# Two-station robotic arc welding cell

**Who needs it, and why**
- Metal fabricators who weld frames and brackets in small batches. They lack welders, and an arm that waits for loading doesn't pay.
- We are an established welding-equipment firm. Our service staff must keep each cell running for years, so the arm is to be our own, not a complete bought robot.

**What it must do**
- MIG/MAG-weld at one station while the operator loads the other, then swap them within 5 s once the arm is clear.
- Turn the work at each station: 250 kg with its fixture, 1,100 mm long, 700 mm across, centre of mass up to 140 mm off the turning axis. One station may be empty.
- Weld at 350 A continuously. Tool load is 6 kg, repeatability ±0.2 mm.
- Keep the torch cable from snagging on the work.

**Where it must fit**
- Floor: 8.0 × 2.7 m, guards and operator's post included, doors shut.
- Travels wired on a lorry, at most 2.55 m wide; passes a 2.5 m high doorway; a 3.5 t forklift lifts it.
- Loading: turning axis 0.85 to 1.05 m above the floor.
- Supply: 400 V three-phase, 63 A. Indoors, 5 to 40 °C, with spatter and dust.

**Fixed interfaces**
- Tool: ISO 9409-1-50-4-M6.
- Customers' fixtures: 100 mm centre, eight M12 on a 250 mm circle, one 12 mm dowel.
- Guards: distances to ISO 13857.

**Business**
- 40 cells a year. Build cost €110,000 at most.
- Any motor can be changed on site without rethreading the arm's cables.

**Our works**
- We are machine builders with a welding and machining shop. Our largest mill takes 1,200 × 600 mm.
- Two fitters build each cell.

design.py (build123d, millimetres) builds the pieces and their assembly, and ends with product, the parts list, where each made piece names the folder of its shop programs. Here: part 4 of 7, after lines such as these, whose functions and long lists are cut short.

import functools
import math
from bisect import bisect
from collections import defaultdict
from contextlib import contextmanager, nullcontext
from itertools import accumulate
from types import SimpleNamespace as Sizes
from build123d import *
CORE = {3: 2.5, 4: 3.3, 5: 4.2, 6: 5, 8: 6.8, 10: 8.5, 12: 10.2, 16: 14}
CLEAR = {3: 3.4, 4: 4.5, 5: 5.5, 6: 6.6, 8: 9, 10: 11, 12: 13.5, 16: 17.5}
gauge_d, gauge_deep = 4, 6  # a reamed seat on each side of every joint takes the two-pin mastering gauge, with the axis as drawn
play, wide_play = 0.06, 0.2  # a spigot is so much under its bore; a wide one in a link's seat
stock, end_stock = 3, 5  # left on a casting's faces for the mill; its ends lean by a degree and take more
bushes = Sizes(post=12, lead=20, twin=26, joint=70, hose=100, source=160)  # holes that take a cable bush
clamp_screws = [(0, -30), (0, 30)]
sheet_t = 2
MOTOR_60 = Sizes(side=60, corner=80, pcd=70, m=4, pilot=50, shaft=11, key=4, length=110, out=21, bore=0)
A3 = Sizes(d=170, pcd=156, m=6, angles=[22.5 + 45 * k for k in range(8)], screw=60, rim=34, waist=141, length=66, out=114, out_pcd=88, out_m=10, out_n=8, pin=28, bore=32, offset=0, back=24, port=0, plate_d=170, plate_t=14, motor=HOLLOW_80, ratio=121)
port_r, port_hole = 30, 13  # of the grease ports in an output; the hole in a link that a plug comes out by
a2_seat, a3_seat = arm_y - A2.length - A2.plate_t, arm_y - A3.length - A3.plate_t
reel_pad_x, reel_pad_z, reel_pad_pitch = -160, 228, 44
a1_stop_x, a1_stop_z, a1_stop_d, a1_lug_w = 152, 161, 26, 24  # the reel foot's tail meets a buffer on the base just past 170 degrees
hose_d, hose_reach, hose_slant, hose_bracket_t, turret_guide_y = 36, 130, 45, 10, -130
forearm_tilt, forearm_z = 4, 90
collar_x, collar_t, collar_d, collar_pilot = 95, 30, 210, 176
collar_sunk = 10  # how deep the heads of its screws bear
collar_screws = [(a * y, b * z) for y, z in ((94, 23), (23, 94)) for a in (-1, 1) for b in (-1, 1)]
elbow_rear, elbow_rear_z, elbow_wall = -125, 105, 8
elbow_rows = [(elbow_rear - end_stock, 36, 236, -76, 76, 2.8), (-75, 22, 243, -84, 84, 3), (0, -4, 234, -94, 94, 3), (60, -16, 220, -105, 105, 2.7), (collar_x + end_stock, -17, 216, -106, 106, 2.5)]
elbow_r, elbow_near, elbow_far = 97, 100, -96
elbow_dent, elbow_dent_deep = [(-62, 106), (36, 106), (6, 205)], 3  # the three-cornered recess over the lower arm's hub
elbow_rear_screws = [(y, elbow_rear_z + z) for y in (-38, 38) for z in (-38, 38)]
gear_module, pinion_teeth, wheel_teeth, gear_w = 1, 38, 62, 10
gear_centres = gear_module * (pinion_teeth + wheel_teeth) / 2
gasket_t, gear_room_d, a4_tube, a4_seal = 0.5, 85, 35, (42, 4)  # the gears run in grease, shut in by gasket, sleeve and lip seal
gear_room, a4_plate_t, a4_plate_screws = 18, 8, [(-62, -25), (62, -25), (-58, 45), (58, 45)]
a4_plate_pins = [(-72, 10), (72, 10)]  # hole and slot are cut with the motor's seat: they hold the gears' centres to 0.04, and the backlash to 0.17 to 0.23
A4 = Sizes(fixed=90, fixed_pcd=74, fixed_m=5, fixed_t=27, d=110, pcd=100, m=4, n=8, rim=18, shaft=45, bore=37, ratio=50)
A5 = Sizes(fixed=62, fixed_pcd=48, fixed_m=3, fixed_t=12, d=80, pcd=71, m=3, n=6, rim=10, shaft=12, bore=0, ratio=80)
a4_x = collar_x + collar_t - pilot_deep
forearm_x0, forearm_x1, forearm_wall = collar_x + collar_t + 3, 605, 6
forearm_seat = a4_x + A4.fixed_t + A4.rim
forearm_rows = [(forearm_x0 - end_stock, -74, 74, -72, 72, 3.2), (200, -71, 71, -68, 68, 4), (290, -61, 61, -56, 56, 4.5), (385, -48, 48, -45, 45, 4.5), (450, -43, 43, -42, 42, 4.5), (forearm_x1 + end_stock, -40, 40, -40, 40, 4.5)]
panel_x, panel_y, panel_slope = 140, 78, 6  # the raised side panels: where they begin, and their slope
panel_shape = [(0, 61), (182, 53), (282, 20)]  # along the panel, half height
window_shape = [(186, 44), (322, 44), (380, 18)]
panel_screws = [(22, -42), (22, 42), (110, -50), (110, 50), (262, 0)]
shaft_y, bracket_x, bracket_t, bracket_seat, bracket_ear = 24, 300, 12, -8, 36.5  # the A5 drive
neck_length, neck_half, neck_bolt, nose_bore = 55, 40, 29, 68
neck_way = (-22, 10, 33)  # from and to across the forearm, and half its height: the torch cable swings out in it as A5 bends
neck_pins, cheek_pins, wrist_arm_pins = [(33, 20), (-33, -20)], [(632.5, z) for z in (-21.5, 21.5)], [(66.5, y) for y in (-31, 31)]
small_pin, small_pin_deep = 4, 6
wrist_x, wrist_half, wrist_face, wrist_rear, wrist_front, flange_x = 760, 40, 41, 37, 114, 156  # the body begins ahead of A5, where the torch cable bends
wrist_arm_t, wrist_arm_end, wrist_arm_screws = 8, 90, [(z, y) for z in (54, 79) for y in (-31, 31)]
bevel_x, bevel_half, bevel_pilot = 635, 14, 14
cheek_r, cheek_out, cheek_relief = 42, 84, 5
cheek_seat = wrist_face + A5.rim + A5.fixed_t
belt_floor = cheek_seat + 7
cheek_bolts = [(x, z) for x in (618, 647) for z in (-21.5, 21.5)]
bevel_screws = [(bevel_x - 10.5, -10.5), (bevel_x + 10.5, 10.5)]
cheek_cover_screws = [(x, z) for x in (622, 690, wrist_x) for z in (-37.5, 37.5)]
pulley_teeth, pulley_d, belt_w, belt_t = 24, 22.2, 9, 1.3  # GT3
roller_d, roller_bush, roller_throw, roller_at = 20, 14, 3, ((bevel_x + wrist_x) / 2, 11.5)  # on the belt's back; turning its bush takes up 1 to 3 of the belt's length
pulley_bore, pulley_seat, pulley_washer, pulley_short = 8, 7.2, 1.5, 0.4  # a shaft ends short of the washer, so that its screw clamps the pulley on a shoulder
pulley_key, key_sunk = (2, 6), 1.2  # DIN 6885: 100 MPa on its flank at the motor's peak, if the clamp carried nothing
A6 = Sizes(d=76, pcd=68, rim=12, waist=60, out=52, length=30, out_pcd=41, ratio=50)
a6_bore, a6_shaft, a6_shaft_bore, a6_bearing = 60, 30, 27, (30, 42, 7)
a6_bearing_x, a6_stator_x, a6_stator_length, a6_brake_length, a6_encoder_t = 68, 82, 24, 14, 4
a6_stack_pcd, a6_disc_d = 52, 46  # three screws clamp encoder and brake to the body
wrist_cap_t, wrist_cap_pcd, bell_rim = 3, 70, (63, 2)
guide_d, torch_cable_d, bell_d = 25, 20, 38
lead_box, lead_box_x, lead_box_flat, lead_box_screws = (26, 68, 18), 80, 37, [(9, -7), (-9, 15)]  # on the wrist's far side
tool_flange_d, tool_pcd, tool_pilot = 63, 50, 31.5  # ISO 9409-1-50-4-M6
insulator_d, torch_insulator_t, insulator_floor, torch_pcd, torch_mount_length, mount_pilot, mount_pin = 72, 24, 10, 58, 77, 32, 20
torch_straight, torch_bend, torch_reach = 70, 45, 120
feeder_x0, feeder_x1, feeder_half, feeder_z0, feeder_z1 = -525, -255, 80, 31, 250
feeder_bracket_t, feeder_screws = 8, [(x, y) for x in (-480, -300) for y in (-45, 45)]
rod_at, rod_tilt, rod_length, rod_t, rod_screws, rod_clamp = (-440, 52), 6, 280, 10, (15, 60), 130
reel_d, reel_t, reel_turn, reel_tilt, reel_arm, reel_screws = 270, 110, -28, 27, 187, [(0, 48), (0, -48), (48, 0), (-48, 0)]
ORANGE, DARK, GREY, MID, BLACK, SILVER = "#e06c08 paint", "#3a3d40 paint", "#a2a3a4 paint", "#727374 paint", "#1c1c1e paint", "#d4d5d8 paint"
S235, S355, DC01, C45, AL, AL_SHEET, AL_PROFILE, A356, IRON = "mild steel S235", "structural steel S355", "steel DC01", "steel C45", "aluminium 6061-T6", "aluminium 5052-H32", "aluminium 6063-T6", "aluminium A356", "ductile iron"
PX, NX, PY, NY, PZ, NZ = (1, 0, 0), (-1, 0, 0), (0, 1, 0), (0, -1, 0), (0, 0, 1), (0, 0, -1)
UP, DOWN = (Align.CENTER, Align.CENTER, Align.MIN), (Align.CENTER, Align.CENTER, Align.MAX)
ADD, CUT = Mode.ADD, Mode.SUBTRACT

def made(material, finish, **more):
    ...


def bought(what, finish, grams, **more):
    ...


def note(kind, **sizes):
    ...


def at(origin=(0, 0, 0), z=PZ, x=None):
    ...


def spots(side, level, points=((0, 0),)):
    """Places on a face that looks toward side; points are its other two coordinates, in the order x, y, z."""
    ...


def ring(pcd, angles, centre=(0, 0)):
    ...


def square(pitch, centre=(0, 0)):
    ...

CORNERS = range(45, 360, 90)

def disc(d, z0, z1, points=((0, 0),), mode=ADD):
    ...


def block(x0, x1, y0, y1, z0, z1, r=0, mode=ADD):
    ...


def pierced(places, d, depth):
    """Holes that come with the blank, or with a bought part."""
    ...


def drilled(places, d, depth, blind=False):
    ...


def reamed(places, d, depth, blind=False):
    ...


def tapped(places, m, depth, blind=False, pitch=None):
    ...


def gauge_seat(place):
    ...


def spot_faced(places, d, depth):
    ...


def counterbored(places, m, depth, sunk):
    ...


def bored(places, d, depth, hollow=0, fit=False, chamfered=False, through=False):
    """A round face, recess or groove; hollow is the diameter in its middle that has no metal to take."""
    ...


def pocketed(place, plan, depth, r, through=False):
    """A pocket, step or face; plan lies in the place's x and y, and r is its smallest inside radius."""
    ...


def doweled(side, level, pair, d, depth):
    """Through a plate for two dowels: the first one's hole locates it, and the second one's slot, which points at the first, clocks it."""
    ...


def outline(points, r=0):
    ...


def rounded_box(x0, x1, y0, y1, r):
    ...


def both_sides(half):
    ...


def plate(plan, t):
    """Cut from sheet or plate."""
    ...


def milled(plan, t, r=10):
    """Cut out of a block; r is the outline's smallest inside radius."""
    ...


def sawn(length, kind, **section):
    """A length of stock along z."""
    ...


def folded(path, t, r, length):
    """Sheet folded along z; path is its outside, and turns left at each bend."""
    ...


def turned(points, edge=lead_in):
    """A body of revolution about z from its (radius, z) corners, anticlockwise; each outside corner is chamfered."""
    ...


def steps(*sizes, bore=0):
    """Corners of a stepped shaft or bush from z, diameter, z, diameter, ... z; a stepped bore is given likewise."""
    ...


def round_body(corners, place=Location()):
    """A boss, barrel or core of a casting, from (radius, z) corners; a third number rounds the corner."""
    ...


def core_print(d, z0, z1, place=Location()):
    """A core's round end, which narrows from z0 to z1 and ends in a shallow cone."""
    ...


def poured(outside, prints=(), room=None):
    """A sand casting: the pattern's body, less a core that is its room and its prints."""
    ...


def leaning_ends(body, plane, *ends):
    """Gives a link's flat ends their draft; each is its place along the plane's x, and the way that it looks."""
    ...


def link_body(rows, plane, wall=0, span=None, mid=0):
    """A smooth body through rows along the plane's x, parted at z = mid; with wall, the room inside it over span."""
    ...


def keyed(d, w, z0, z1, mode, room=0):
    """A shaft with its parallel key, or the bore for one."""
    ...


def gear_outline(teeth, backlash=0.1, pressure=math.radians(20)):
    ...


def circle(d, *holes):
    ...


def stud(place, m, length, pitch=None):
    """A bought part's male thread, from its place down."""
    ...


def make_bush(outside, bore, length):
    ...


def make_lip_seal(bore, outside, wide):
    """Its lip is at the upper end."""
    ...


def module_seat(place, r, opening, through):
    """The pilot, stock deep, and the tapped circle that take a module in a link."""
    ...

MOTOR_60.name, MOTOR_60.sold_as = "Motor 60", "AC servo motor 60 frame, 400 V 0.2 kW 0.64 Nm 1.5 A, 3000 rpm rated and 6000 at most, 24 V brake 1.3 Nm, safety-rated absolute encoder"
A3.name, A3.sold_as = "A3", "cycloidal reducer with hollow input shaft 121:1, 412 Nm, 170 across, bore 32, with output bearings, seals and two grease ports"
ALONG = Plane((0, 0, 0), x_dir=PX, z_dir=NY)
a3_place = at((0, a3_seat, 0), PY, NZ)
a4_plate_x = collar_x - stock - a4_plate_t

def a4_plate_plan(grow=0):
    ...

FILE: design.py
@made(A356, ORANGE)
def make_elbow():
    axle = at(z=PY)
    recess, way, back = A3.plate_d / 2 + 3, A3.motor.corner / 2 + 2, a3_seat - 15
    barrel = round_body([(0, elbow_far), (64, elbow_far, 8), (elbow_r, -20, 30), (elbow_r + 1, 0), (elbow_r - 1, elbow_near, 4), (0, elbow_near)], axle)
    ahead = Plane(at((0, 0, forearm_z), PX))
    plate_room = extrude(ahead.offset(a4_plate_x - 10) * a4_plate_plan(1.2), a4_plate_t + 9)
    room = link_body(elbow_rows, ALONG, elbow_wall, (elbow_rear + 12, collar_x - 18)).fuse(plate_room, Solid.make_cylinder(80, 14, ahead.offset(collar_x - 22))).cut(round_body([(0, back), (elbow_r - 4, back), (elbow_r - 4, 130), (0, 130)], axle)).fuse(
        round_body([(0, elbow_far + 20), (60, elbow_far + 20), (elbow_r - 12, -18, 20), (elbow_r - 12, back, 4), (way, back), (way, a3_seat + stock), (recess - 1, a3_seat + stock), (recess - 1, elbow_near - 5), (0, elbow_near - 5)], axle))
    room = room.cut(Solid.make_cylinder(8, 20, Plane(at((collar_x - 18, collar_screws[4][0], forearm_z + collar_screws[4][1]), PX))))  # a boss for the one screw that would break into it
    front = core_print(collar_pilot - 4, collar_x - 4.5, collar_x + 40, at((0, 0, forearm_z), PX))
    prints = [front, core_print(88, -elbow_rear - 30, -elbow_rear + 40, at((0, 0, elbow_rear_z), NX)),
              core_print(2 * recess + 2, elbow_near - 30, elbow_near + 35, axle), core_print(2 * way + 2, elbow_far + 40, elbow_far - 35, axle)]
    dent = extrude(Plane.XZ.offset(-110) * outline(elbow_dent, 10), 70, taper=3).cut(link_body(elbow_rows, ALONG, elbow_dent_deep, (elbow_rear + 12, collar_x - 18)))
    with BuildPart() as p:
        poured(leaning_ends(link_body(elbow_rows, ALONG), ALONG, (elbow_rows[0][0], -1), (elbow_rows[-1][0], 1)).cut(dent).fuse(barrel), prints, room)
        module_seat(a3_place, A3, 2 * way - 4, 16)
        bored(spots(PX, collar_x + end_stock, [(0, forearm_z)]), collar_d + 90, end_stock, hollow=collar_pilot - 12)
        bored(spots(PX, collar_x, [(0, forearm_z)]), collar_pilot, 4.5, hollow=collar_pilot - 12, fit=True, chamfered=True)
        tapped(spots(PX, collar_x, [(y, forearm_z + z) for y, z in collar_screws]), 6, 12, blind=True)
        bored(spots(NX, elbow_rear - end_stock, [(0, elbow_rear_z)]), 300, end_stock, hollow=80)
        tapped(spots(NX, elbow_rear, elbow_rear_screws), 6, 15)
        reamed([Rot(0, forearm_tilt, 0) * at((collar_x + 0.5, elbow_near - 12, 0), PX)], gauge_d, gauge_deep + 2)  # the gauge's seat goes right through
    return p.part


# ---------------------------------------------------------------- A4 drive: z along the forearm from A3, y up
a4_motor_at = (0, gear_centres)
gear_x = collar_x - 1
a4_fixed_holes = ring(A4.fixed_pcd, 6)
pinion_room_d, GREASE_PLUG = gear_module * pinion_teeth + 10, at((0, collar_d / 2, collar_x + 8), PY)


@made(AL, ORANGE)
def make_gear_case():
    back, floor = collar_x - stock + gasket_t, collar_x - stock + gear_room
    with BuildPart() as p:
        turned(steps(back, collar_pilot - wide_play, collar_x, collar_d, collar_x + collar_t, bore=(back, gear_room_d, floor, A4.shaft + 4, a4_x, A4.fixed, collar_x + collar_t)), 0.8)
        bored(spots(NZ, back, [a4_motor_at]), pinion_room_d, floor - back)
        drilled(spots(NZ, floor, a4_fixed_holes), CLEAR[A4.fixed_m], a4_x - floor)
        tapped(spots(NZ, back, a4_plate_screws), 5, 12, blind=True)
        reamed(spots(NZ, back, a4_plate_pins), small_pin, small_pin_deep, blind=True)
        counterbored(spots(PZ, collar_x + collar_t, collar_screws), 6, collar_t, collar_sunk)
        drilled([GREASE_PLUG], CORE[6], collar_d / 2 - gear_centres - pinion_room_d / 2 + 1)
        tapped([GREASE_PLUG], 6, 10, blind=True)
        gauge_seat(at((-collar_d / 2, 0, collar_x + collar_t - 10), NX))
    return p.part


@bought("grease plug M6 with sealing ring", "zinc steel", 3)
def make_grease_plug():
    with BuildPart() as p:
        turned(steps(0, 10, 3))
        with BuildSketch(Plane.XY.offset(3)):
            RegularPolygon(1.5, 6, major_radius=False)
        extrude(amount=-2.5, mode=CUT)
        stud(Location(), 6, 7)
    return p.part


@bought("push-in cap for a hole of 13, EPDM", "black rubber", 1)
def make_port_cap():
    with BuildPart() as p:
        turned(steps(-8, port_hole + 0.2, 0, port_hole + 4, 1.5, bore=(-8, port_hole - 3, 0, 0, 1.5)), 0.3)
    return p.part


@made("rubber", "black rubber")
def make_gear_gasket():  # nitrile
    with BuildPart() as p:
        plate(a4_plate_plan(), gasket_t)
        pierced(spots(PZ, gasket_t), gear_room_d, gasket_t)
        pierced(spots(PZ, gasket_t, [a4_motor_at]), pinion_room_d, gasket_t)
        pierced(spots(PZ, gasket_t, a4_plate_screws), CLEAR[5], gasket_t)
        pierced(spots(PZ, gasket_t, a4_plate_pins), CLEAR[small_pin], gasket_t)
    return p.part


@made(AL, "aluminium")
def make_a4_motor_plate():
    with BuildPart() as p:
        plate(a4_plate_plan(), a4_plate_t)
        bored(spots(NZ, 0), a4_tube + 0.1, a4_plate_t, chamfered=True, through=True)
        bored(spots(NZ, 0, [a4_motor_at]), MOTOR_60.pilot, a4_plate_t, fit=True, chamfered=True, through=True)
        tapped(spots(NZ, 0, ring(MOTOR_60.pcd, CORNERS, a4_motor_at)), MOTOR_60.m, a4_plate_t)
        drilled(spots(NZ, 0, a4_plate_screws), CLEAR[5], a4_plate_t)
        doweled(NZ, 0, a4_plate_pins, small_pin, a4_plate_t)
    return p.part


@made("stainless steel 304", "steel")
def make_a4_sleeve():  # stands still in the motor plate, and keeps the cables off the wave generator
    with BuildPart() as p:
        sawn(forearm_seat + 2 - a4_plate_x, "tube", d=a4_tube, wall=1)
    return p.part


@bought("lip seal 35 x 42 x 4, NBR", "black rubber", 3)
def make_sleeve_seal():
    return make_lip_seal(a4_tube, *a4_seal)


def spur_gear(teeth, bore, key):
    with BuildPart() as p:
        turned(steps(0, gear_module * (teeth + 2), gear_w, bore=bore), 0.3)
        note("gear", module=gear_module, teeth=teeth, width=gear_w, backlash=0.1, key=key, key_to=bore / 2 + 0.45 * key + 0.1)
        extrude(gear_outline(teeth), gear_w, mode=Mode.INTERSECT)
        keyed(bore, key, 0, gear_w, CUT, 0.1)
    return p.part


@made("case-hardening steel 16MnCr5", "steel")
def make_a4_pinion():
    return spur_gear(pinion_teeth, MOTOR_60.shaft + 0.03, MOTOR_60.key)


@made("case-hardening steel 16MnCr5", "steel")
def make_a4_wheel():
    return spur_gear(wheel_teeth, A4.shaft + 0.04, 4)


def wave_fixed(w, holes):
    """A strain wave unit's circular spline and inner race, from its seat at z = 0."""
    with BuildPart() as p:
        turned(steps(0, w.fixed - play, w.fixed_t, w.fixed - 14, w.fixed_t + 3, w.fixed - 8, w.fixed_t + 6, bore=(0, w.shaft + 0.06, 4, w.shaft + 8.1, w.fixed_t + 2, w.shaft + 0.06, w.fixed_t + 6)), 0.3)
        tapped(spots(NZ, 0, holes), w.fixed_m, 2.4 * w.fixed_m, blind=True)
    return p.part


def wave_output(w, seal=None, pins=()):
    top = w.fixed_t + w.rim
    with BuildPart() as p:
        turned(steps(w.fixed_t + 0.05, w.d - play, top, bore=(w.fixed_t + 0.05, w.fixed - 13.95, w.fixed_t + 2.95, w.fixed - 7.95, w.fixed_t + 6.05, w.shaft + 0.1, w.fixed_t + 8.1, w.bore, top)), 0.3)
        pierced(spots(PZ, top, ring(w.pcd, w.n)), CLEAR[w.m], w.rim)
        if seal:
            pierced(spots(PZ, top), *seal)
        if pins:
            pierced(spots(PZ, top, pins), small_pin, small_pin_deep)
    return p.part


def pulley_end(end, way):
    """A shaft's keyway, and its end screw's thread."""
    w, length = pulley_key
    block(pulley_bore / 2 - key_sunk, pulley_bore, -w / 2, w / 2, *sorted((end, end - way * length)), mode=CUT)
    tapped(spots((0, 0, way), end), 3, 8, blind=True)


def wave_input(w, reach, key=0):
    """It ends in a key for a gear, or in a shoulder and a seat for a pulley."""
    end = (-reach,) if key else (-reach, pulley_bore, pulley_seat - pulley_short - reach)
    with BuildPart() as p:
        turned(steps(*end, w.shaft, 4.05, w.shaft + 8, w.fixed_t + 1.95, w.shaft, w.fixed_t + 8, bore=w.bore), 0.3)
        if key:
            block(w.shaft / 2 - 1, w.shaft / 2 + 0.45 * key, -key / 2, key / 2, -reach, gear_w - reach)
        else:
            pulley_end(-reach, -1)
    return p.part


A4.sold_as = "large-bore strain wave reducer size 25, 50:1, 51 Nm, with crossed-roller bearing and seals"
A5.sold_as = "flat strain wave reducer size 17, 80:1, 35 Nm, with crossed-roller bearing and seals"
A6.sold_as = "large-bore strain wave reducer size 17, 50:1, 21 Nm, with crossed-roller bearing and seal"


@bought(A4.sold_as, "steel", 750)
def make_a4_reducer_case():
    return wave_fixed(A4, a4_fixed_holes)


@bought(A4.sold_as, "steel", 900)
def make_a4_reducer_output():
    return wave_output(A4, seal=a4_seal)


@bought(A4.sold_as, "steel", 300)
def make_a4_wave_generator():
    return wave_input(A4, a4_x - gear_x, 4)


# ---------------------------------------------------------------- forearm: on the A4 axis, x from A3
def panel_place(side):
    """On a side panel's rear edge, x along its slope."""
    a = math.radians(panel_slope)
    return at((panel_x, side * panel_y, 0), (math.sin(a), side * math.cos(a), 0), (math.cos(a), -side * math.sin(a), 0))


def panel_plan(grow=0):
    (x0, h0), (x1, h1), (x2, h2) = panel_shape
    return outline(both_sides([(x0 - grow, h0 + grow), (x1, h1 + grow), (x2 + grow, h2 + grow)]), 14 + grow)


def window_plan(grow=0):
    (x0, h0), (x1, h1), (x2, h2) = window_shape
    return outline(both_sides([(x0 - grow, h0 + grow), (x1, h1 + grow), (x2 + grow, h2 + grow)]), 8 + grow)


neck_bolts = square(2 * neck_bolt)
bracket_bolts = [(bracket_x + bracket_t / 2, z) for z in (-bracket_ear, bracket_ear)]


@made(A356, ORANGE)
def make_forearm():
    axis, way = at(z=PX), 42
    panels = [Solid.make_loft([(Pos(0, s * y, 0) * panel_place(s) * Pos(0, 0, stock) * panel_plan(grow)).outer_wire() for y, grow in ((-43, 1.5), (0, 0))]) for s in (-1, 1)]
    windows = [Solid.make_loft([(at((0, y, 0), NY) * window_plan(grow)).outer_wire() for y, grow in ((0, 2), (s * 110, 0))]) for s in (-1, 1)]
    ledges = [extrude(at((0, bracket_seat + stock, 0), NY) * rounded_box(bracket_x - 4, bracket_x + bracket_t + 4, *sorted((s * 30, s * 70)), 5), 18) for s in (-1, 1)]
    windows = [window - ledges for window in windows]
    room = link_body(forearm_rows, ALONG, forearm_wall, (forearm_seat + 14, forearm_x1 - 22)).fuse(Solid.make_cylinder(way, 40, Plane.YZ.offset(forearm_seat - 10))).cut(*ledges)
    prints = [core_print(A4.d + 10, forearm_seat - stock, forearm_x0 - 45, axis), core_print(65, forearm_x1 - 30, forearm_x1 + 40, axis)]
    with BuildPart() as p:
        poured(leaning_ends(link_body(forearm_rows, ALONG), ALONG, (forearm_rows[0][0], -1), (forearm_rows[-1][0], 1)).fuse(*panels), prints + windows, room)
        bored(spots(NX, forearm_x0 - end_stock), 220, end_stock, hollow=A4.d)
        bored(spots(NX, forearm_seat - stock), A4.d, stock, hollow=2 * way - 4, fit=True)
        tapped(spots(NX, forearm_seat, ring(A4.pcd, A4.n)), A4.m, 9, blind=True)
        bored(spots(PX, forearm_x1 + end_stock), 120, end_stock, hollow=56)
        tapped(spots(PX, forearm_x1, neck_bolts), 5, 13, blind=True)
        bored(spots(PX, forearm_x1), nose_bore, 32, hollow=56)
        reamed(spots(PX, forearm_x1, neck_pins), small_pin, small_pin_deep, blind=True)
        gauge_seat(at((forearm_x0 + 6, forearm_rows[0][1] - 0.5, 0), NY))
        for side in (-1, 1):
            pocketed(panel_place(side) * Pos(0, 0, stock), panel_plan(12), stock, 20)
            tapped([panel_place(side) * s for s in spots(PZ, 0, panel_screws)], 4, 7, blind=True)
        pocketed(at((bracket_x + bracket_t / 2, bracket_seat + stock, 0), PY), rounded_box(-20, 20, -43.5, 43.5, 8.5), stock, 8.5)
        tapped(spots(PY, bracket_seat, bracket_bolts), 4, 16)
    return p.part


@made(AL_SHEET, ORANGE)
def make_forearm_cover():
    with BuildPart() as p:
        plate(panel_plan(-0.5), 3)
        pierced(spots(PZ, 3, panel_screws), CLEAR[4], 3)
    return p.part


# ---------------------------------------------------------------- A5 drive
bracket_ear_y = 20


@made(AL, "aluminium")
def make_a5_motor_bracket():
    """Its x is the forearm's y."""
    top = shaft_y + MOTOR_60.side / 2
    with BuildSketch() as plan:
        add(outline(both_sides([(bracket_seat, 42), (bracket_ear_y, 42), (bracket_ear_y, 29), (top, 29)])))
        fillet([v for v in plan.vertices() if abs(v.X - bracket_ear_y) < 0.1 and abs(v.Y) < 30], 3.2)
    with BuildPart() as p:
        milled(plan.face(), bracket_t, 3.2)
        bored(spots(PZ, bracket_t, [(shaft_y, 0)]), MOTOR_60.pilot, bracket_t, fit=True, through=True)
        tapped(spots(PZ, bracket_t, ring(MOTOR_60.pcd, CORNERS, (shaft_y, 0))), MOTOR_60.m, bracket_t)
        drilled(spots(NX, bracket_seat, [(y, bracket_t / 2) for _, y in bracket_bolts]), CLEAR[4], bracket_ear_y - bracket_seat)
    return p.part


drive_shaft_d, bevel_shafts, bevel_gear_d, bevel_nose = 8, (6, 10), 12, bevel_half + 8
bevel_socket, cross_pin = (12, 16), 2.5  # the input's hollow end takes the drive shaft, and a spring pin the torque: 71 MPa in the shaft at the motor's peak
drive_shaft_x0, drive_shaft_x1 = bracket_x + MOTOR_60.out + 2, bevel_x - bevel_nose - 5
cross_pin_x, guard_screw_x = drive_shaft_x1 - bevel_socket[1] / 2, bevel_x - bevel_half - 4


@bought("flexible clamp coupling 25 x 32, bores 11 and 8", "aluminium", 35)
def make_motor_coupling():
    with BuildPart() as p:
        turned(steps(-16, 25, 16, bore=(-16, MOTOR_60.shaft, -1, 6, 0, drive_shaft_d, 16)))
        keyed(MOTOR_60.shaft, MOTOR_60.key, -16, -1, CUT)
    return p.part


@bought("spring pin ISO 8752, 2.5 x 12", "blackened steel", 0.3)
def make_cross_pin():
    with BuildPart() as p:
        extrude(circle(cross_pin, cross_pin - 1), -bevel_socket[0])
    return p.part


@made("hardened shaft steel", "steel")
def make_wrist_drive_shaft():
    """Shafting of 8 f8: it slides into coupling, bearing and bevel box."""
    with BuildPart() as p:
        sawn(drive_shaft_x1 - drive_shaft_x0, "round", d=drive_shaft_d - 0.02)
        drilled(spots(PY, drive_shaft_d / 2, [(0, cross_pin_x - drive_shaft_x0)]), cross_pin, drive_shaft_d)
    return p.part


guard_d, guard_wall, guard_x0, guard_bearing = 18, 1.5, drive_shaft_x0 + 22, (8, 16, 5)


@made(AL, "aluminium")
def make_shaft_guard():  # keeps the cables off the drive shaft; it is screwed to the bevel box's nose, and carries a bearing
    with BuildPart() as p:
        sawn(bevel_x - bevel_half - guard_x0, "tube", d=guard_d, wall=guard_wall)
        reamed(spots(NZ, 0), guard_bearing[1] - 0.01, guard_bearing[2], blind=True)
        drilled(spots(PY, guard_d / 2, [(0, guard_screw_x - guard_x0)]), CLEAR[3], 2 * guard_wall)
        drilled(spots(PY, guard_d / 2, [(0, cross_pin_x - guard_x0)]), 2 * cross_pin, guard_d)  # the pin is seen, and driven out, through it
    return p.part


BEVEL_BOX = "right-angle bevel gearbox 1:1, 28 cube, 2 Nm, sealed, with bearings, hollow input end 8 H7 and stepped output shaft"
bevel_top = neck_half - shaft_y
pulley_bearing, pulley_shaft_end = (pulley_bore, 19, 6), belt_floor + pulley_seat - pulley_short


@bought(BEVEL_BOX, "aluminium", 45)
def make_bevel_box():
    """Its output points along z, its input along -x."""
    with BuildPart() as p:
        block(-bevel_half, bevel_half, -bevel_half, bevel_half, -bevel_half, bevel_top, r=1)
        disc(bevel_pilot - play, bevel_top, bevel_top + 2)
        nose_d = guard_d - 2 * guard_wall - wide_play
        with Locations(at(z=NX)):
            Cylinder(nose_d / 2, bevel_nose, align=UP)
        for place, mouth, shaft in zip((at(z=NX), at()), (bevel_nose, bevel_top + 2), bevel_shafts):
            pierced([place * Pos(0, 0, mouth)], shaft + 0.06, mouth - 6.5)
            pierced([place * Pos(0, 0, 9.55)], bevel_gear_d + 0.1, 3.1)
        tapped(spots(PZ, bevel_top, [(x - bevel_x, y) for x, y in bevel_screws]), 3, 9, blind=True)
        tapped(spots(NY, -nose_d / 2, [(guard_screw_x - bevel_x, 0)]), 3, 4)
    return p.part


@bought(BEVEL_BOX, "steel", 16)
def make_bevel_input():
    shaft, (d, deep), floor = bevel_shafts[0], bevel_socket, bevel_x - drive_shaft_x1
    with BuildPart() as p:
        turned(steps(6.5, bevel_gear_d, 9.5, shaft, bevel_nose + 0.5, d, floor + deep, bore=(6.5, 0, floor - 0.5, drive_shaft_d + 0.02, floor + deep)), 0.3)
        pierced(spots(PX, d / 2, [(0, bevel_x - cross_pin_x)]), cross_pin, d)
    return p.part


@bought(BEVEL_BOX, "steel", 26)
def make_bevel_output():
    """The bearing's inner ring and the pulley slide onto its g6 seat, and the end screw clamps both on the shoulder."""
    shaft, end = bevel_shafts[1], pulley_shaft_end - shaft_y
    with BuildPart() as p:
        turned(steps(6.5, bevel_gear_d, 9.5, shaft, belt_floor - pulley_bearing[2] - shaft_y, pulley_bore - 0.01, end), 0.3)
        pulley_end(end, 1)
    return p.part


@bought("steel timing pulley GT3, 24 teeth, 9 wide, bore 8 with keyway", "blackened steel", 28)
def make_wrist_pulley():
    """Its hub stands on z = 0, and its outer face has a recess for the end screw."""
    with BuildPart() as p:
        turned(steps(0, pulley_bore + 3, 1, pulley_d + 3, 2, pulley_d, belt_w + 3, pulley_d + 3, belt_w + 4, bore=(0, pulley_bore + 0.02, pulley_seat, 13, belt_w + 4)), 0.2)
        block(0, pulley_bore / 2 + 1, -pulley_key[0] / 2, pulley_key[0] / 2, 0, pulley_seat, mode=CUT)
        with PolarLocations(pulley_d / 2 - 0.3, pulley_teeth):
            with Locations((0, 0, 2)):
                Box(1.6, 1.6, belt_w + 1, align=UP, mode=CUT)
    return p.part


@bought("parallel key DIN 6885 B, 2 x 2 x 6", "steel", 0.2)
def make_pulley_key():
    w, length = pulley_key
    with BuildPart() as p:
        block(0, w, -w / 2, w / 2, -length, 0)
    return p.part


@bought("shaft end washer 3.2 x 12 x 1.5", "zinc steel", 1.2)
def make_pulley_washer():
    with BuildPart() as p:
        extrude(circle(12, 3.2), pulley_washer)
    return p.part


def belt_loop(grow):
    """Round both pulleys, and under the roller between them."""
    half, r, r_roller, high = (wrist_x - bevel_x) / 2, pulley_d / 2 + grow, roller_d / 2 + belt_t - grow, roller_at[1]
    lean = math.asin((r + r_roller) / math.hypot(half, high)) - math.atan(high / half)
    on_pulley, on_roller = (half - r * math.sin(lean), r * math.cos(lean)), (r_roller * math.sin(lean), high - r_roller * math.cos(lean))
    left = lambda q: (-q[0], q[1])
    with BuildSketch() as loop:
        with BuildLine():
            for side in (tuple, left):
                ThreePointArc(side((half, -r)), side((half + r, 0)), side(on_pulley))
                Line(side(on_pulley), side(on_roller))
            ThreePointArc(on_roller, (0, high - r_roller), left(on_roller))
            Line((-half, -r), (half, -r))
        make_face()
    return loop.face()


@bought("timing belt GT3 324 x 9", "black rubber", 7, material="rubber")
def make_wrist_belt():
    with BuildPart() as p:
        extrude(belt_loop(belt_t) - belt_loop(0), belt_w, dir=PZ)
    return p.part


TENSIONER = "eccentric belt tensioner, roller 20 x 10 on a needle bearing, throw 3"


@bought(TENSIONER, "steel", 13)
def make_tensioner_bush():
    with BuildPart() as p:
        turned(steps(0, roller_bush + 3, 1.9, roller_bush, belt_w + 2.5), 0.3)
        pierced(spots(PZ, belt_w + 2.5, [(roller_throw, 0)]), CLEAR[4], belt_w + 2.5)
        pierced(spots(PZ, belt_w + 2.5, [(-4.5, 0)]), 2.5, 4)  # for the key that turns it
    return p.part


@bought(TENSIONER, "steel", 11)
def make_tensioner_roller():
    return make_bush(roller_d, roller_bush + 0.05, belt_w + 0.5)


a5_fixed_holes, a5_pins = ring(A5.fixed_pcd, range(30, 360, 60)), ring(A5.pcd, (30, 210))


@bought(A5.sold_as, "steel", 220)
def make_a5_reducer_case():
    return wave_fixed(A5, a5_fixed_holes)


@bought(A5.sold_as, "steel", 260)
def make_a5_reducer_output():
    return wave_output(A5, pins=[(x, -y) for x, y in a5_pins])


@bought(A5.sold_as, "steel", 40)
def make_a5_wave_generator():
    return wave_input(A5, pulley_shaft_end - cheek_seat)


# ---------------------------------------------------------------- wrist
@made(AL, SILVER)
def make_wrist_neck():
    """z along the forearm from its nose; x is the forearm's y."""
    with BuildSketch() as plan:
        Rectangle(2 * neck_half, 2 * neck_half)
        fillet(plan.vertices().group_by(Axis.X)[0], 14)
        y0, y1, high = neck_way
        add(rounded_box(y0, y1, -high, high, 10.5), mode=CUT)
        add(rounded_box(0, neck_half + 20, -16, 16, 0), mode=CUT)  # room of the bevel box
    with BuildPart() as p:
        milled(plan.face(), neck_length, 10.5)
        counterbored(spots(PZ, neck_length, neck_bolts), 5, neck_length, 6)
        tapped(spots(PX, neck_half, [(z, x - forearm_x1) for x, z in cheek_bolts]), 5, 12, blind=True)
        reamed(spots(NZ, 0, neck_pins), small_pin, small_pin_deep, blind=True)
        reamed(spots(PX, neck_half, [(z, x - forearm_x1) for x, z in cheek_pins]), small_pin, small_pin_deep, blind=True)
    return p.part


roller_screw = (roller_at[0] + roller_throw, roller_at[1])


def cheek_plan(inset=0):
    r = cheek_r - inset
    with BuildSketch() as plan:
        with BuildLine():
            Polyline((wrist_x, r), (forearm_x1 + inset, r), (forearm_x1 + inset, -r), (wrist_x, -r))
            ThreePointArc((wrist_x, -r), (wrist_x + r, 0), (wrist_x, r))
        make_face()
        fillet(plan.vertices().group_by(Axis.X)[0], 8.5)
    return plan.face()


@made(AL, SILVER)
def make_wrist_cheek():
    """z points outward from the neck's side."""
    top, floor, seat = cheek_out - neck_half, belt_floor - neck_half, cheek_seat - neck_half
    with BuildPart() as p:
        milled(cheek_plan(), top)
        pocketed(at((0, 0, top)), cheek_plan(8), top - floor, 8.5)
        drilled(spots(PZ, floor, [(wrist_x, 0)]), A5.shaft + 2, floor)
        drilled(spots(PZ, floor, [(bevel_x, 0)]), bevel_pilot - 1, floor)
        bored(spots(PZ, floor, [(bevel_x, 0)]), pulley_bearing[1] - 0.005, pulley_bearing[2], hollow=bevel_pilot - 1, fit=True)
        tapped(spots(PZ, floor, [roller_screw]), 4, 11, blind=True)
        counterbored(spots(PZ, floor, cheek_bolts), 5, floor, 6)
        counterbored(spots(PZ, floor, bevel_screws), 3, floor, 4)
        counterbored(spots(PZ, floor, [(wrist_x + x, y) for x, y in a5_fixed_holes]), 3, floor, 3.5)
        tapped(spots(PZ, top, cheek_cover_screws), 3, 8, blind=True)
        pocketed(at(z=NZ), rounded_box(forearm_x1 + neck_length - 2, wrist_x + 70, -70, 70, 15), cheek_relief, 15)  # the wrist arm and its screws swing past
        pocketed(at((0, 0, cheek_relief), NZ), rounded_box(wrist_x - cheek_r - 2, wrist_x + 70, -70, 70, 15), seat - 1 - cheek_relief, 15)
        bored(spots(NZ, seat - 1, [(wrist_x, 0)]), A5.fixed, 1, hollow=A5.shaft + 2, fit=True)
        bored(spots(NZ, 0, [(bevel_x, 0)]), bevel_pilot, 3, hollow=bevel_pilot - 1, fit=True)
        reamed(spots(NZ, 0, cheek_pins), small_pin, small_pin_deep, blind=True)
        gauge_seat(at((wrist_x, -cheek_r, (seat + floor) / 2), NY))
    return p.part


@made(AL_SHEET, "#9c9d9a paint")
def make_cheek_cover():
    with BuildPart() as p:
        plate(cheek_plan(), sheet_t)
        pierced(spots(PZ, sheet_t, cheek_cover_screws), CLEAR[3], sheet_t)
    return p.part


# The wrist body and what it holds: z along A6 from A5
a6_holes, wrist_cap_holes = ring(A6.pcd, range(30, 360, 60)), ring(wrist_cap_pcd, CORNERS)
a6_web = a6_bearing_x + a6_bearing[2]
a6_out_holes = ring(A6.out_pcd, [22.5 + a for a in range(0, 360, 90)])
a6_face = wrist_front + A6.length
a6_brake_x = a6_bearing_x - a6_brake_length
a6_encoder_x = a6_brake_x - a6_encoder_t
a6_lead_x, guide_x = wrist_front - 5.5, a6_encoder_x - 2
a6_stack_holes = ring(a6_stack_pcd, 3)
wrist_step = wrist_face - wrist_arm_t


def wrist_plan(flat=wrist_face):
    with BuildSketch() as plan:
        with BuildLine():
            Polyline((0, -wrist_half), (flat, -wrist_half), (flat, wrist_half), (0, wrist_half))
            ThreePointArc((0, wrist_half), (-wrist_half, 0), (0, -wrist_half))
        make_face()
        fillet(plan.vertices().group_by(Axis.X)[-1], 4)
    return plan.face()


@made(AL, "#ececee paint")
def make_wrist_body():
    """z = 0 is its rear face."""
    length, z = wrist_front - wrist_rear, lambda x: x - wrist_rear
    with BuildPart() as p:
        milled(wrist_plan(), length)
        bored(spots(PZ, length), a6_bore, wrist_front - a6_stator_x, fit=True, chamfered=True)
        bored(spots(PZ, z(a6_stator_x)), a6_bore - 4, a6_stator_x - a6_web - 3)
        bored(spots(PZ, z(a6_web + 3)), a6_bearing[1] - 3, 4)
        tapped(spots(PZ, length, a6_holes), 3, 10, blind=True)
        bored(spots(NZ, 0), bell_rim[0], bell_rim[1])
        bored(spots(NZ, bell_rim[1]), a6_bore, z(a6_bearing_x) - bell_rim[1], fit=True)
        bored(spots(NZ, z(a6_bearing_x)), a6_bearing[1] - 0.02, a6_bearing[2], fit=True, chamfered=True)
        tapped(spots(NZ, 0, wrist_cap_holes), 3, 8, blind=True)
        pocketed(at((wrist_face, 0, 0), PX), rounded_box(-60, 60, -20, z(wrist_arm_end), 15), wrist_arm_t, 15)
        tapped(spots(PX, wrist_step, [(y, z(x)) for x, y in wrist_arm_screws]), 5, 14, blind=True)
        reamed(spots(PX, wrist_step, [(y, z(x)) for x, y in wrist_arm_pins]), small_pin, small_pin_deep, blind=True)
        far = lambda level: at((-level, 0, 0), NX, PZ)
        pocketed(far(wrist_half), rounded_box(-20, length + 20, -30, 30, 15), wrist_half - lead_box_flat, 15)
        pocketed(far(lead_box_flat), rounded_box(z(a6_encoder_x) - 1, z(a6_bearing_x) - 3, -4, 4, 3.2), 8, 3.2, through=True)  # the plugs of encoder and brake
        drilled(spots(NX, -lead_box_flat, [(0, z(a6_lead_x))]), 5, 8)  # the stator's leads
        tapped(spots(NX, -lead_box_flat, [(-y, z(lead_box_x + x)) for y, x in lead_box_screws]), 3, 6, blind=True)
        tapped(spots(NZ, z(a6_bearing_x), a6_stack_holes), 3, a6_bearing[2] + 3)
        gauge_seat(at((0, wrist_half, length - 18), PY))
    return p.part


@made(S355, "#ececee paint")
def make_wrist_arm():
    """Carries the body on the A5 reducer; x runs along A6."""
    with BuildSketch() as plan:
        Circle(wrist_half)
        add(rounded_box(0, wrist_arm_end - 0.5, -wrist_half, wrist_half, 0))
    with BuildPart() as p:
        plate(plan.face(), wrist_arm_t)
        tapped(spots(PZ, wrist_arm_t, ring(A5.pcd, A5.n)), A5.m, wrist_arm_t)
        drilled(spots(PZ, wrist_arm_t, wrist_arm_screws), CLEAR[5], wrist_arm_t)
        for pins in (wrist_arm_pins, a5_pins):
            doweled(PZ, wrist_arm_t, pins, small_pin, wrist_arm_t)
        gauge_seat(at((0, wrist_half, wrist_arm_t / 2), PY))
    return p.part


@made(AL_SHEET, "#ececee paint")
def make_wrist_cap():
    with BuildPart() as p:
        plate(wrist_plan(wrist_step - 0.5), wrist_cap_t)
        pierced(spots(PZ, wrist_cap_t, wrist_cap_holes), CLEAR[3], wrist_cap_t)
        pierced(spots(PZ, wrist_cap_t), bell_d + 6, wrist_cap_t)
    return p.part


@made("acetal (POM)", "black plastic")
def make_bell_mouth():
    """Leads the torch cable into the guide tube and carries that tube's end; its rim lies between body and cap, and it stays clear of the encoder."""
    mouth = [(guide_d / 2 + 0.3, a6_encoder_x), (guide_d / 2 + 0.3, guide_x - 0.3), (guide_d / 2 - 1, guide_x - 0.3), (guide_d / 2 - 1, guide_x - 1), (guide_d / 2 + 1, guide_x - 5), (bell_d / 2, wrist_rear)]
    outside = steps(wrist_rear, bell_rim[0] - 0.4, wrist_rear + bell_rim[1], a6_bore - wide_play, a6_encoder_x - 4, guide_d + 9, a6_encoder_x)[:-2]
    with BuildPart() as p:
        turned(outside + mouth)
    return p.part


@bought("die-cast lead box with gasket, earth tag and keyed hybrid socket M12, 400 V 3 A", "#ececee paint", 55)
def make_lead_box():
    """Its y runs along A6; the socket looks back."""
    w, length, high = lead_box
    with BuildPart() as p:
        block(-w / 2, w / 2, -length / 2, length / 2, 0, high, r=4)
        block(-5, 5, 2.5 - length / 2, length / 2 - 2.5, 0, high - 3, r=2, mode=CUT)
        with Locations(at((0, -length / 2, high / 2), NY)):
            Cylinder(7.5, 8, align=UP)
        pierced(spots(PZ, high, lead_box_screws), CLEAR[3], high)
    return p.part


@made("alloy steel 42CrMo4", "steel")
def make_a6_rotor_shaft():
    with BuildPart() as p:
        turned(steps(a6_encoder_x + 0.5, a6_shaft + 0.01, a6_web, a6_shaft + 3, a6_stator_x + 2, a6_shaft - 0.04, wrist_front + 12, bore=a6_shaft_bore), 0.3)
    return p.part


A6_MOTOR, A6_BRAKE, A6_ENCODER = "frameless servo motor 60 x 24, 400 V 0.25 kW 0.5 Nm 1.2 A, 4800 rpm", "spring-applied ring brake 60 with press-on H6 hub, 24 V 5 W, 0.6 Nm", "safety-rated absolute multi-turn ring encoder with press-on H6 hub and a three-hole aluminium stator, bore 30, 5 V"


@bought(A6_MOTOR, "copper", 190)
def make_a6_stator():
    return make_bush(a6_bore - 0.04, 39, a6_stator_length)


@bought(A6_MOTOR, "steel", 70)
def make_a6_rotor():
    return make_bush(38.2, a6_shaft, a6_stator_length - 4)


@bought(A6_BRAKE, "blackened steel", 110)
def make_a6_brake():
    with BuildPart() as p:
        turned(steps(0, a6_bore - 0.04, a6_brake_length, bore=(0, 39, 2, a6_disc_d + 0.4, 5, 39, a6_brake_length)), 0.3)
        pierced(spots(PZ, a6_brake_length, a6_stack_holes), CLEAR[3], a6_brake_length)
    return p.part


@bought(A6_BRAKE, "steel", 25)
def make_a6_brake_disc():
    with BuildPart() as p:
        turned(steps(0, 36, 2.1, a6_disc_d, 4.9, 33.5, a6_brake_length, bore=a6_shaft - 0.01), 0.3)
    return p.part


@bought(A6_ENCODER, "aluminium", 16)
def make_a6_encoder():
    with BuildPart() as p:
        turned(steps(0, a6_bore - 0.04, a6_encoder_t, bore=38), 0.3)
        pierced(spots(PZ, a6_encoder_t, a6_stack_holes), CLEAR[3], a6_encoder_t)
    return p.part


@bought(A6_ENCODER, "blackened steel", 8)
def make_a6_encoder_ring():
    return make_bush(37, a6_shaft - 0.01, a6_encoder_t - 0.5)


@bought(A6.sold_as, "steel", 340)
def make_a6_reducer_case():
    with BuildPart() as p:
        turned(steps(-2, a6_bore - play, 0, A6.d, A6.rim, A6.waist, A6.length - 4, bore=(-2, 37.06, 2, 45.1, 12, A6.out + 4.05, 20, A6.out + 0.05, A6.length - 4)), 0.3)
        pierced(spots(PZ, A6.rim, a6_holes), CLEAR[3], A6.rim)
    return p.part


@bought(A6.sold_as, "steel", 220)
def make_a6_reducer_output():
    with BuildPart() as p:
        turned(steps(12.1, A6.out + 4, 19.95, A6.out - play, A6.length, bore=a6_shaft_bore), 0.3)
        tapped(spots(PZ, A6.length, a6_out_holes), 4, 10, blind=True)
    return p.part


@bought(A6.sold_as, "steel", 60)
def make_a6_wave_generator():
    with BuildPart() as p:
        turned(steps(-2, 37, 2.05, 45, 12, bore=a6_shaft), 0.3)
    return p.part


flange_t = flange_x - a6_face


@made(C45, "steel")
def make_tool_flange():  # ISO 9409-1-50-4-M6
    with BuildPart() as p:
        turned(steps(-2, tool_flange_d, flange_t, bore=(-2, A6.out, 0, guide_d + 0.05, flange_t - 6, tool_pilot, flange_t)))
        drilled(spots(PZ, flange_t, a6_out_holes), CLEAR[4], flange_t)
        spot_faced(spots(PZ, flange_t, a6_out_holes), 7.6, 5)
        tapped(spots(PZ, flange_t, ring(tool_pcd, CORNERS)), 6, flange_t + 2)
        reamed(spots(PZ, flange_t, ring(tool_pcd, [0])), 6, 7, blind=True)
        gauge_seat(at((0, tool_flange_d / 2, flange_t / 2 - 2), PY))
    return p.part


@made("phenolic laminate", "#6b4426 plastic")
def make_guide_tube():  # keeps the torch cable off the rotor shaft
    with BuildPart() as p:
        sawn(flange_x - guide_x, "tube", d=guide_d, wall=1)
    return p.part

# ---------------------------------------------------------------- welding gear
torch_holes, torch_pin = ring(torch_pcd, 4), ring(torch_pcd, [mount_pin])


@made("phenolic laminate", "black plastic")
def make_torch_insulator():
    with BuildPart() as p:
        turned(steps(-4, tool_pilot - play, 0, insulator_d, torch_insulator_t, bore=(-4, guide_d + 0.5, torch_insulator_t - 4, mount_pilot, torch_insulator_t)))
        drilled(spots(PZ, torch_insulator_t, ring(tool_pcd, CORNERS)), CLEAR[6], torch_insulator_t)
        spot_faced(spots(PZ, torch_insulator_t, ring(tool_pcd, CORNERS)), 13, torch_insulator_t - insulator_floor)
        tapped(spots(PZ, torch_insulator_t, torch_holes), 8, 12, blind=True, pitch=1)
        reamed(spots(PZ, torch_insulator_t, torch_pin), small_pin, small_pin_deep, blind=True)
        reamed(spots(NZ, 0, ring(tool_pcd, [0])), 6, 7, blind=True)
    return p.part


@bought("threaded insert M5 in M8 x 1, 10 long, steel", "zinc steel", 2)
def make_threaded_insert():
    with BuildPart() as p:
        stud(Location(), 8, 10, pitch=1)
        tapped(spots(PZ, 0), 5, 10)
    return p.part


@bought("torch mount with collision sensor, 24 V", "#e2dcc0 paint", 650)
def make_torch_mount():
    with BuildPart() as p:
        way, pilot = guide_d / 2 - 1, (mount_pilot - play) / 2
        turned([(way, -3), (pilot, -3), (pilot, 0), (34, 0), (34, 6), (23, 6), (23, torch_mount_length - 25), (17, torch_mount_length), (8, torch_mount_length), (8, torch_mount_length - 24), (way, torch_mount_length - 24)])
        pierced(spots(PZ, 6, torch_pin), small_pin, 6)
        pierced(spots(PZ, 6, torch_holes), CLEAR[5], 6)
        tapped(spots(PZ, torch_mount_length), 20, 20, pitch=1.5)
    return p.part


torch_radius = 60
torch_knee = Pos(0, -torch_radius, torch_straight) * Rot(torch_bend, 0, 0) * Pos(0, torch_radius, 0)


@bought("water-cooled MIG torch neck 45 degrees, 350 A, with nozzle and contact tip", "copper", 600)
def make_torch_neck():
    with BuildPart() as p:
        disc(22, 0, torch_straight)
        disc(30, 0, 18)
        revolve(Pos(0, 0, torch_straight) * circle(22), Axis((0, -torch_radius, torch_straight), PX), torch_bend)
        add(round_body([(0, 0), (11, 0), (11, 30), (14, 30), (14, torch_reach - 40), (9.5, torch_reach - 15), (7.5, torch_reach - 15), (7.5, torch_reach - 35), (3, torch_reach - 35), (3, torch_reach - 17), (0.6, torch_reach - 15), (0.6, torch_reach), (0, torch_reach)], torch_knee))
        stud(Location(), 20, 16, pitch=1.5)
    return p.part


feeder_w = 132


@made(S355, "#d0d0d2 paint")
def make_feeder_bracket():
    """Its y is the elbow's z."""
    low = feeder_z0 - feeder_bracket_t
    with BuildPart() as p:
        folded([(feeder_x0 + 15, low), (elbow_rear, low), (elbow_rear, elbow_rear_z + 105)], feeder_bracket_t, 12, feeder_w)
        pierced(spots(PX, elbow_rear, [(elbow_rear_z, feeder_w / 2)]), bushes.joint, feeder_bracket_t)
        drilled(spots(PX, elbow_rear, [(z, y + feeder_w / 2) for y, z in elbow_rear_screws]), CLEAR[6], feeder_bracket_t)
        drilled(spots(NY, low, [(x, y + feeder_w / 2) for x, y in feeder_screws]), CLEAR[6], feeder_bracket_t)
    return p.part


rod_place = at((rod_at[0], feeder_half + rod_t / 2, rod_at[1]), (-math.cos(math.radians(rod_tilt)), 0, math.sin(math.radians(rod_tilt))), NY)
connector_screws = square(76, (0, forearm_z))


@bought("four-roll wire feeder 42 V 150 W, with wire-end and gas sensors", "#a9abb0 paint", 5500)
def make_wire_feeder():
    lid = feeder_z1 - 75
    with BuildPart() as p:
        block(feeder_x0, feeder_x1, -feeder_half, feeder_half, feeder_z0, lid, r=8)
        block(feeder_x0 - 3, feeder_x1 + 3, -feeder_half - 6, feeder_half + 6, lid - 10, lid, r=10)
        block(feeder_x0 + 6, feeder_x1 - 6, 4 - feeder_half, feeder_half - 4, lid, feeder_z1, r=10)
        fillet(p.edges().group_by(Axis.Z)[-1], 6)
        block(feeder_x0 + 95, feeder_x1 - 95, -30, 30, feeder_z1 - 1.5, feeder_z1, r=4, mode=CUT)  # window
        disc(12, feeder_z1 - 2, feeder_z1 + 6, [(x, 0) for x in (feeder_x0 + 25, feeder_x1 - 25)])  # lid catches
        disc(8, feeder_z1 - 2, feeder_z1 + 2, [(x, y) for x in (feeder_x0 + 22, feeder_x1 - 22) for y in (20 - feeder_half, feeder_half - 20)])  # lid screws
        block(feeder_x0 + 125, feeder_x1 - 20, feeder_half - 2, feeder_half, feeder_z0 + 20, lid - 25, mode=CUT)  # side panel
        tapped(spots(NZ, feeder_z0, feeder_screws), 6, 14, blind=True)
        tapped(spots(PX, feeder_x1, connector_screws), 5, 14, blind=True)
        tapped([rod_place * s for s in spots(NX, rod_t / 2, [(0, z) for z in rod_screws])], 5, 14, blind=True)
    return p.part


@bought("rotary torch connector 350 A, with gas and water couplings", "#2a2a26 paint", 900)
def make_torch_connector():
    with BuildPart() as p:
        block(-48, 48, -48, 48, 0, 8, r=8)
        turned([(0, 0), (30, 0), (30, 50), (22, 56), (22, 85), (14, 95), (0, 95)])
        disc(16, 0, 45, [(-38, 0), (38, 0), (0, 38)])
        pierced(spots(PZ, 8, square(76)), CLEAR[5], 8)
    return p.part


@made(AL, BLACK)
def make_hose_rod():
    with BuildPart() as p:
        sawn(rod_length, "rect", w=rod_t, h=30)
        drilled(spots(NX, -rod_t / 2, [(0, z) for z in rod_screws]), CLEAR[5], rod_t)
        tapped(spots(NX, -rod_t / 2, [(0, rod_clamp + y + 30) for _, y in clamp_screws]), 6, rod_t)
        tapped(spots(NX, -rod_t / 2, [(0, rod_length - 25)]), 5, rod_t)
    return p.part


@bought("quick coupling for shielding gas, M5 stud", "#3f9a52 plastic", 40)
def make_gas_coupling():
    with BuildPart() as p:
        turned(steps(0, 14, 6, 26, 28, 16, 40), 2)
        stud(Location(), 5, 10)
    return p.part


reel_axis = Vector(-math.cos(math.radians(reel_tilt)) * math.cos(math.radians(reel_turn)), -math.cos(math.radians(reel_tilt)) * math.sin(math.radians(reel_turn)), math.sin(math.radians(reel_tilt)))
reel_plate_t, reel_foot_t, reel_tube = 5, 8, 30
reel_place = at((reel_pad_x - reel_foot_t - reel_arm, 0, reel_pad_z), tuple(reel_axis), tuple(Vector(PZ).cross(reel_axis).normalized()))
reel_centre = (0, 60)


@made(S355, GREY)
def make_reel_foot():
    """Its y points down."""
    tail, ear = a1_lug_w / 2, turret_guide_y - 42
    low = reel_pad_z - a1_stop_z + a1_stop_d / 2
    with BuildPart() as p:
        plate(outline([(36, -36), (36, 36), (tail, low - a1_stop_d - 2), (tail, low), (-tail, low), (-tail, low - a1_stop_d - 2), (-36, 36), (ear, 18), (ear, -18), (-36, -36)], 5), reel_foot_t)
        pierced(spots(PZ, reel_foot_t, square(reel_pad_pitch)), CLEAR[8], reel_foot_t)
        tapped(spots(PZ, reel_foot_t, [(turret_guide_y + y, 0) for _, y in clamp_screws]), 6, reel_foot_t)
    return p.part


@made(S235, GREY)
def make_reel_arm():
    with BuildPart() as p:
        sawn(reel_arm + reel_tube, "tube", d=reel_tube, wall=3)
        normal = Vector(-reel_axis.Y, reel_axis.Z, -reel_axis.X)
        note("mitre", at=reel_arm, normal=normal)
        split(bisect_by=Plane((0, 0, reel_arm), z_dir=normal), keep=Keep.BOTTOM)
    return p.part


@made(S235, "#d8d8d8 paint")
def make_reel_plate():
    with BuildPart() as p:
        plate(outline([(-45, -110), (45, -110), (70, 60), (30, 185), (-30, 185), (-70, 60)], 20), reel_plate_t)
        pierced(spots(PZ, reel_plate_t, [(reel_centre[0] + x, reel_centre[1] + y) for x, y in reel_screws if y >= 0]), CLEAR[6], reel_plate_t)
        pierced(spots(PZ, reel_plate_t, [(0, -85)]), 20, reel_plate_t)
    return p.part


@bought("wire reel 5 kg in its dust cover, with braked hub", "#4a4b4d plastic", 6800)
def make_wire_reel():
    with BuildPart() as p:
        turned([(0, 0), (reel_d / 2 - 8, 0), (reel_d / 2 - 4, reel_t - 22), (reel_d / 2, reel_t - 22), (reel_d / 2, reel_t - 12), (reel_d / 2 - 20, reel_t), (40, reel_t), (36, reel_t + 14), (0, reel_t + 14)], 2)
        tapped(spots(NZ, 0, [s for s in reel_screws if s[1] >= 0]), 6, 18, blind=True)
    return p.part
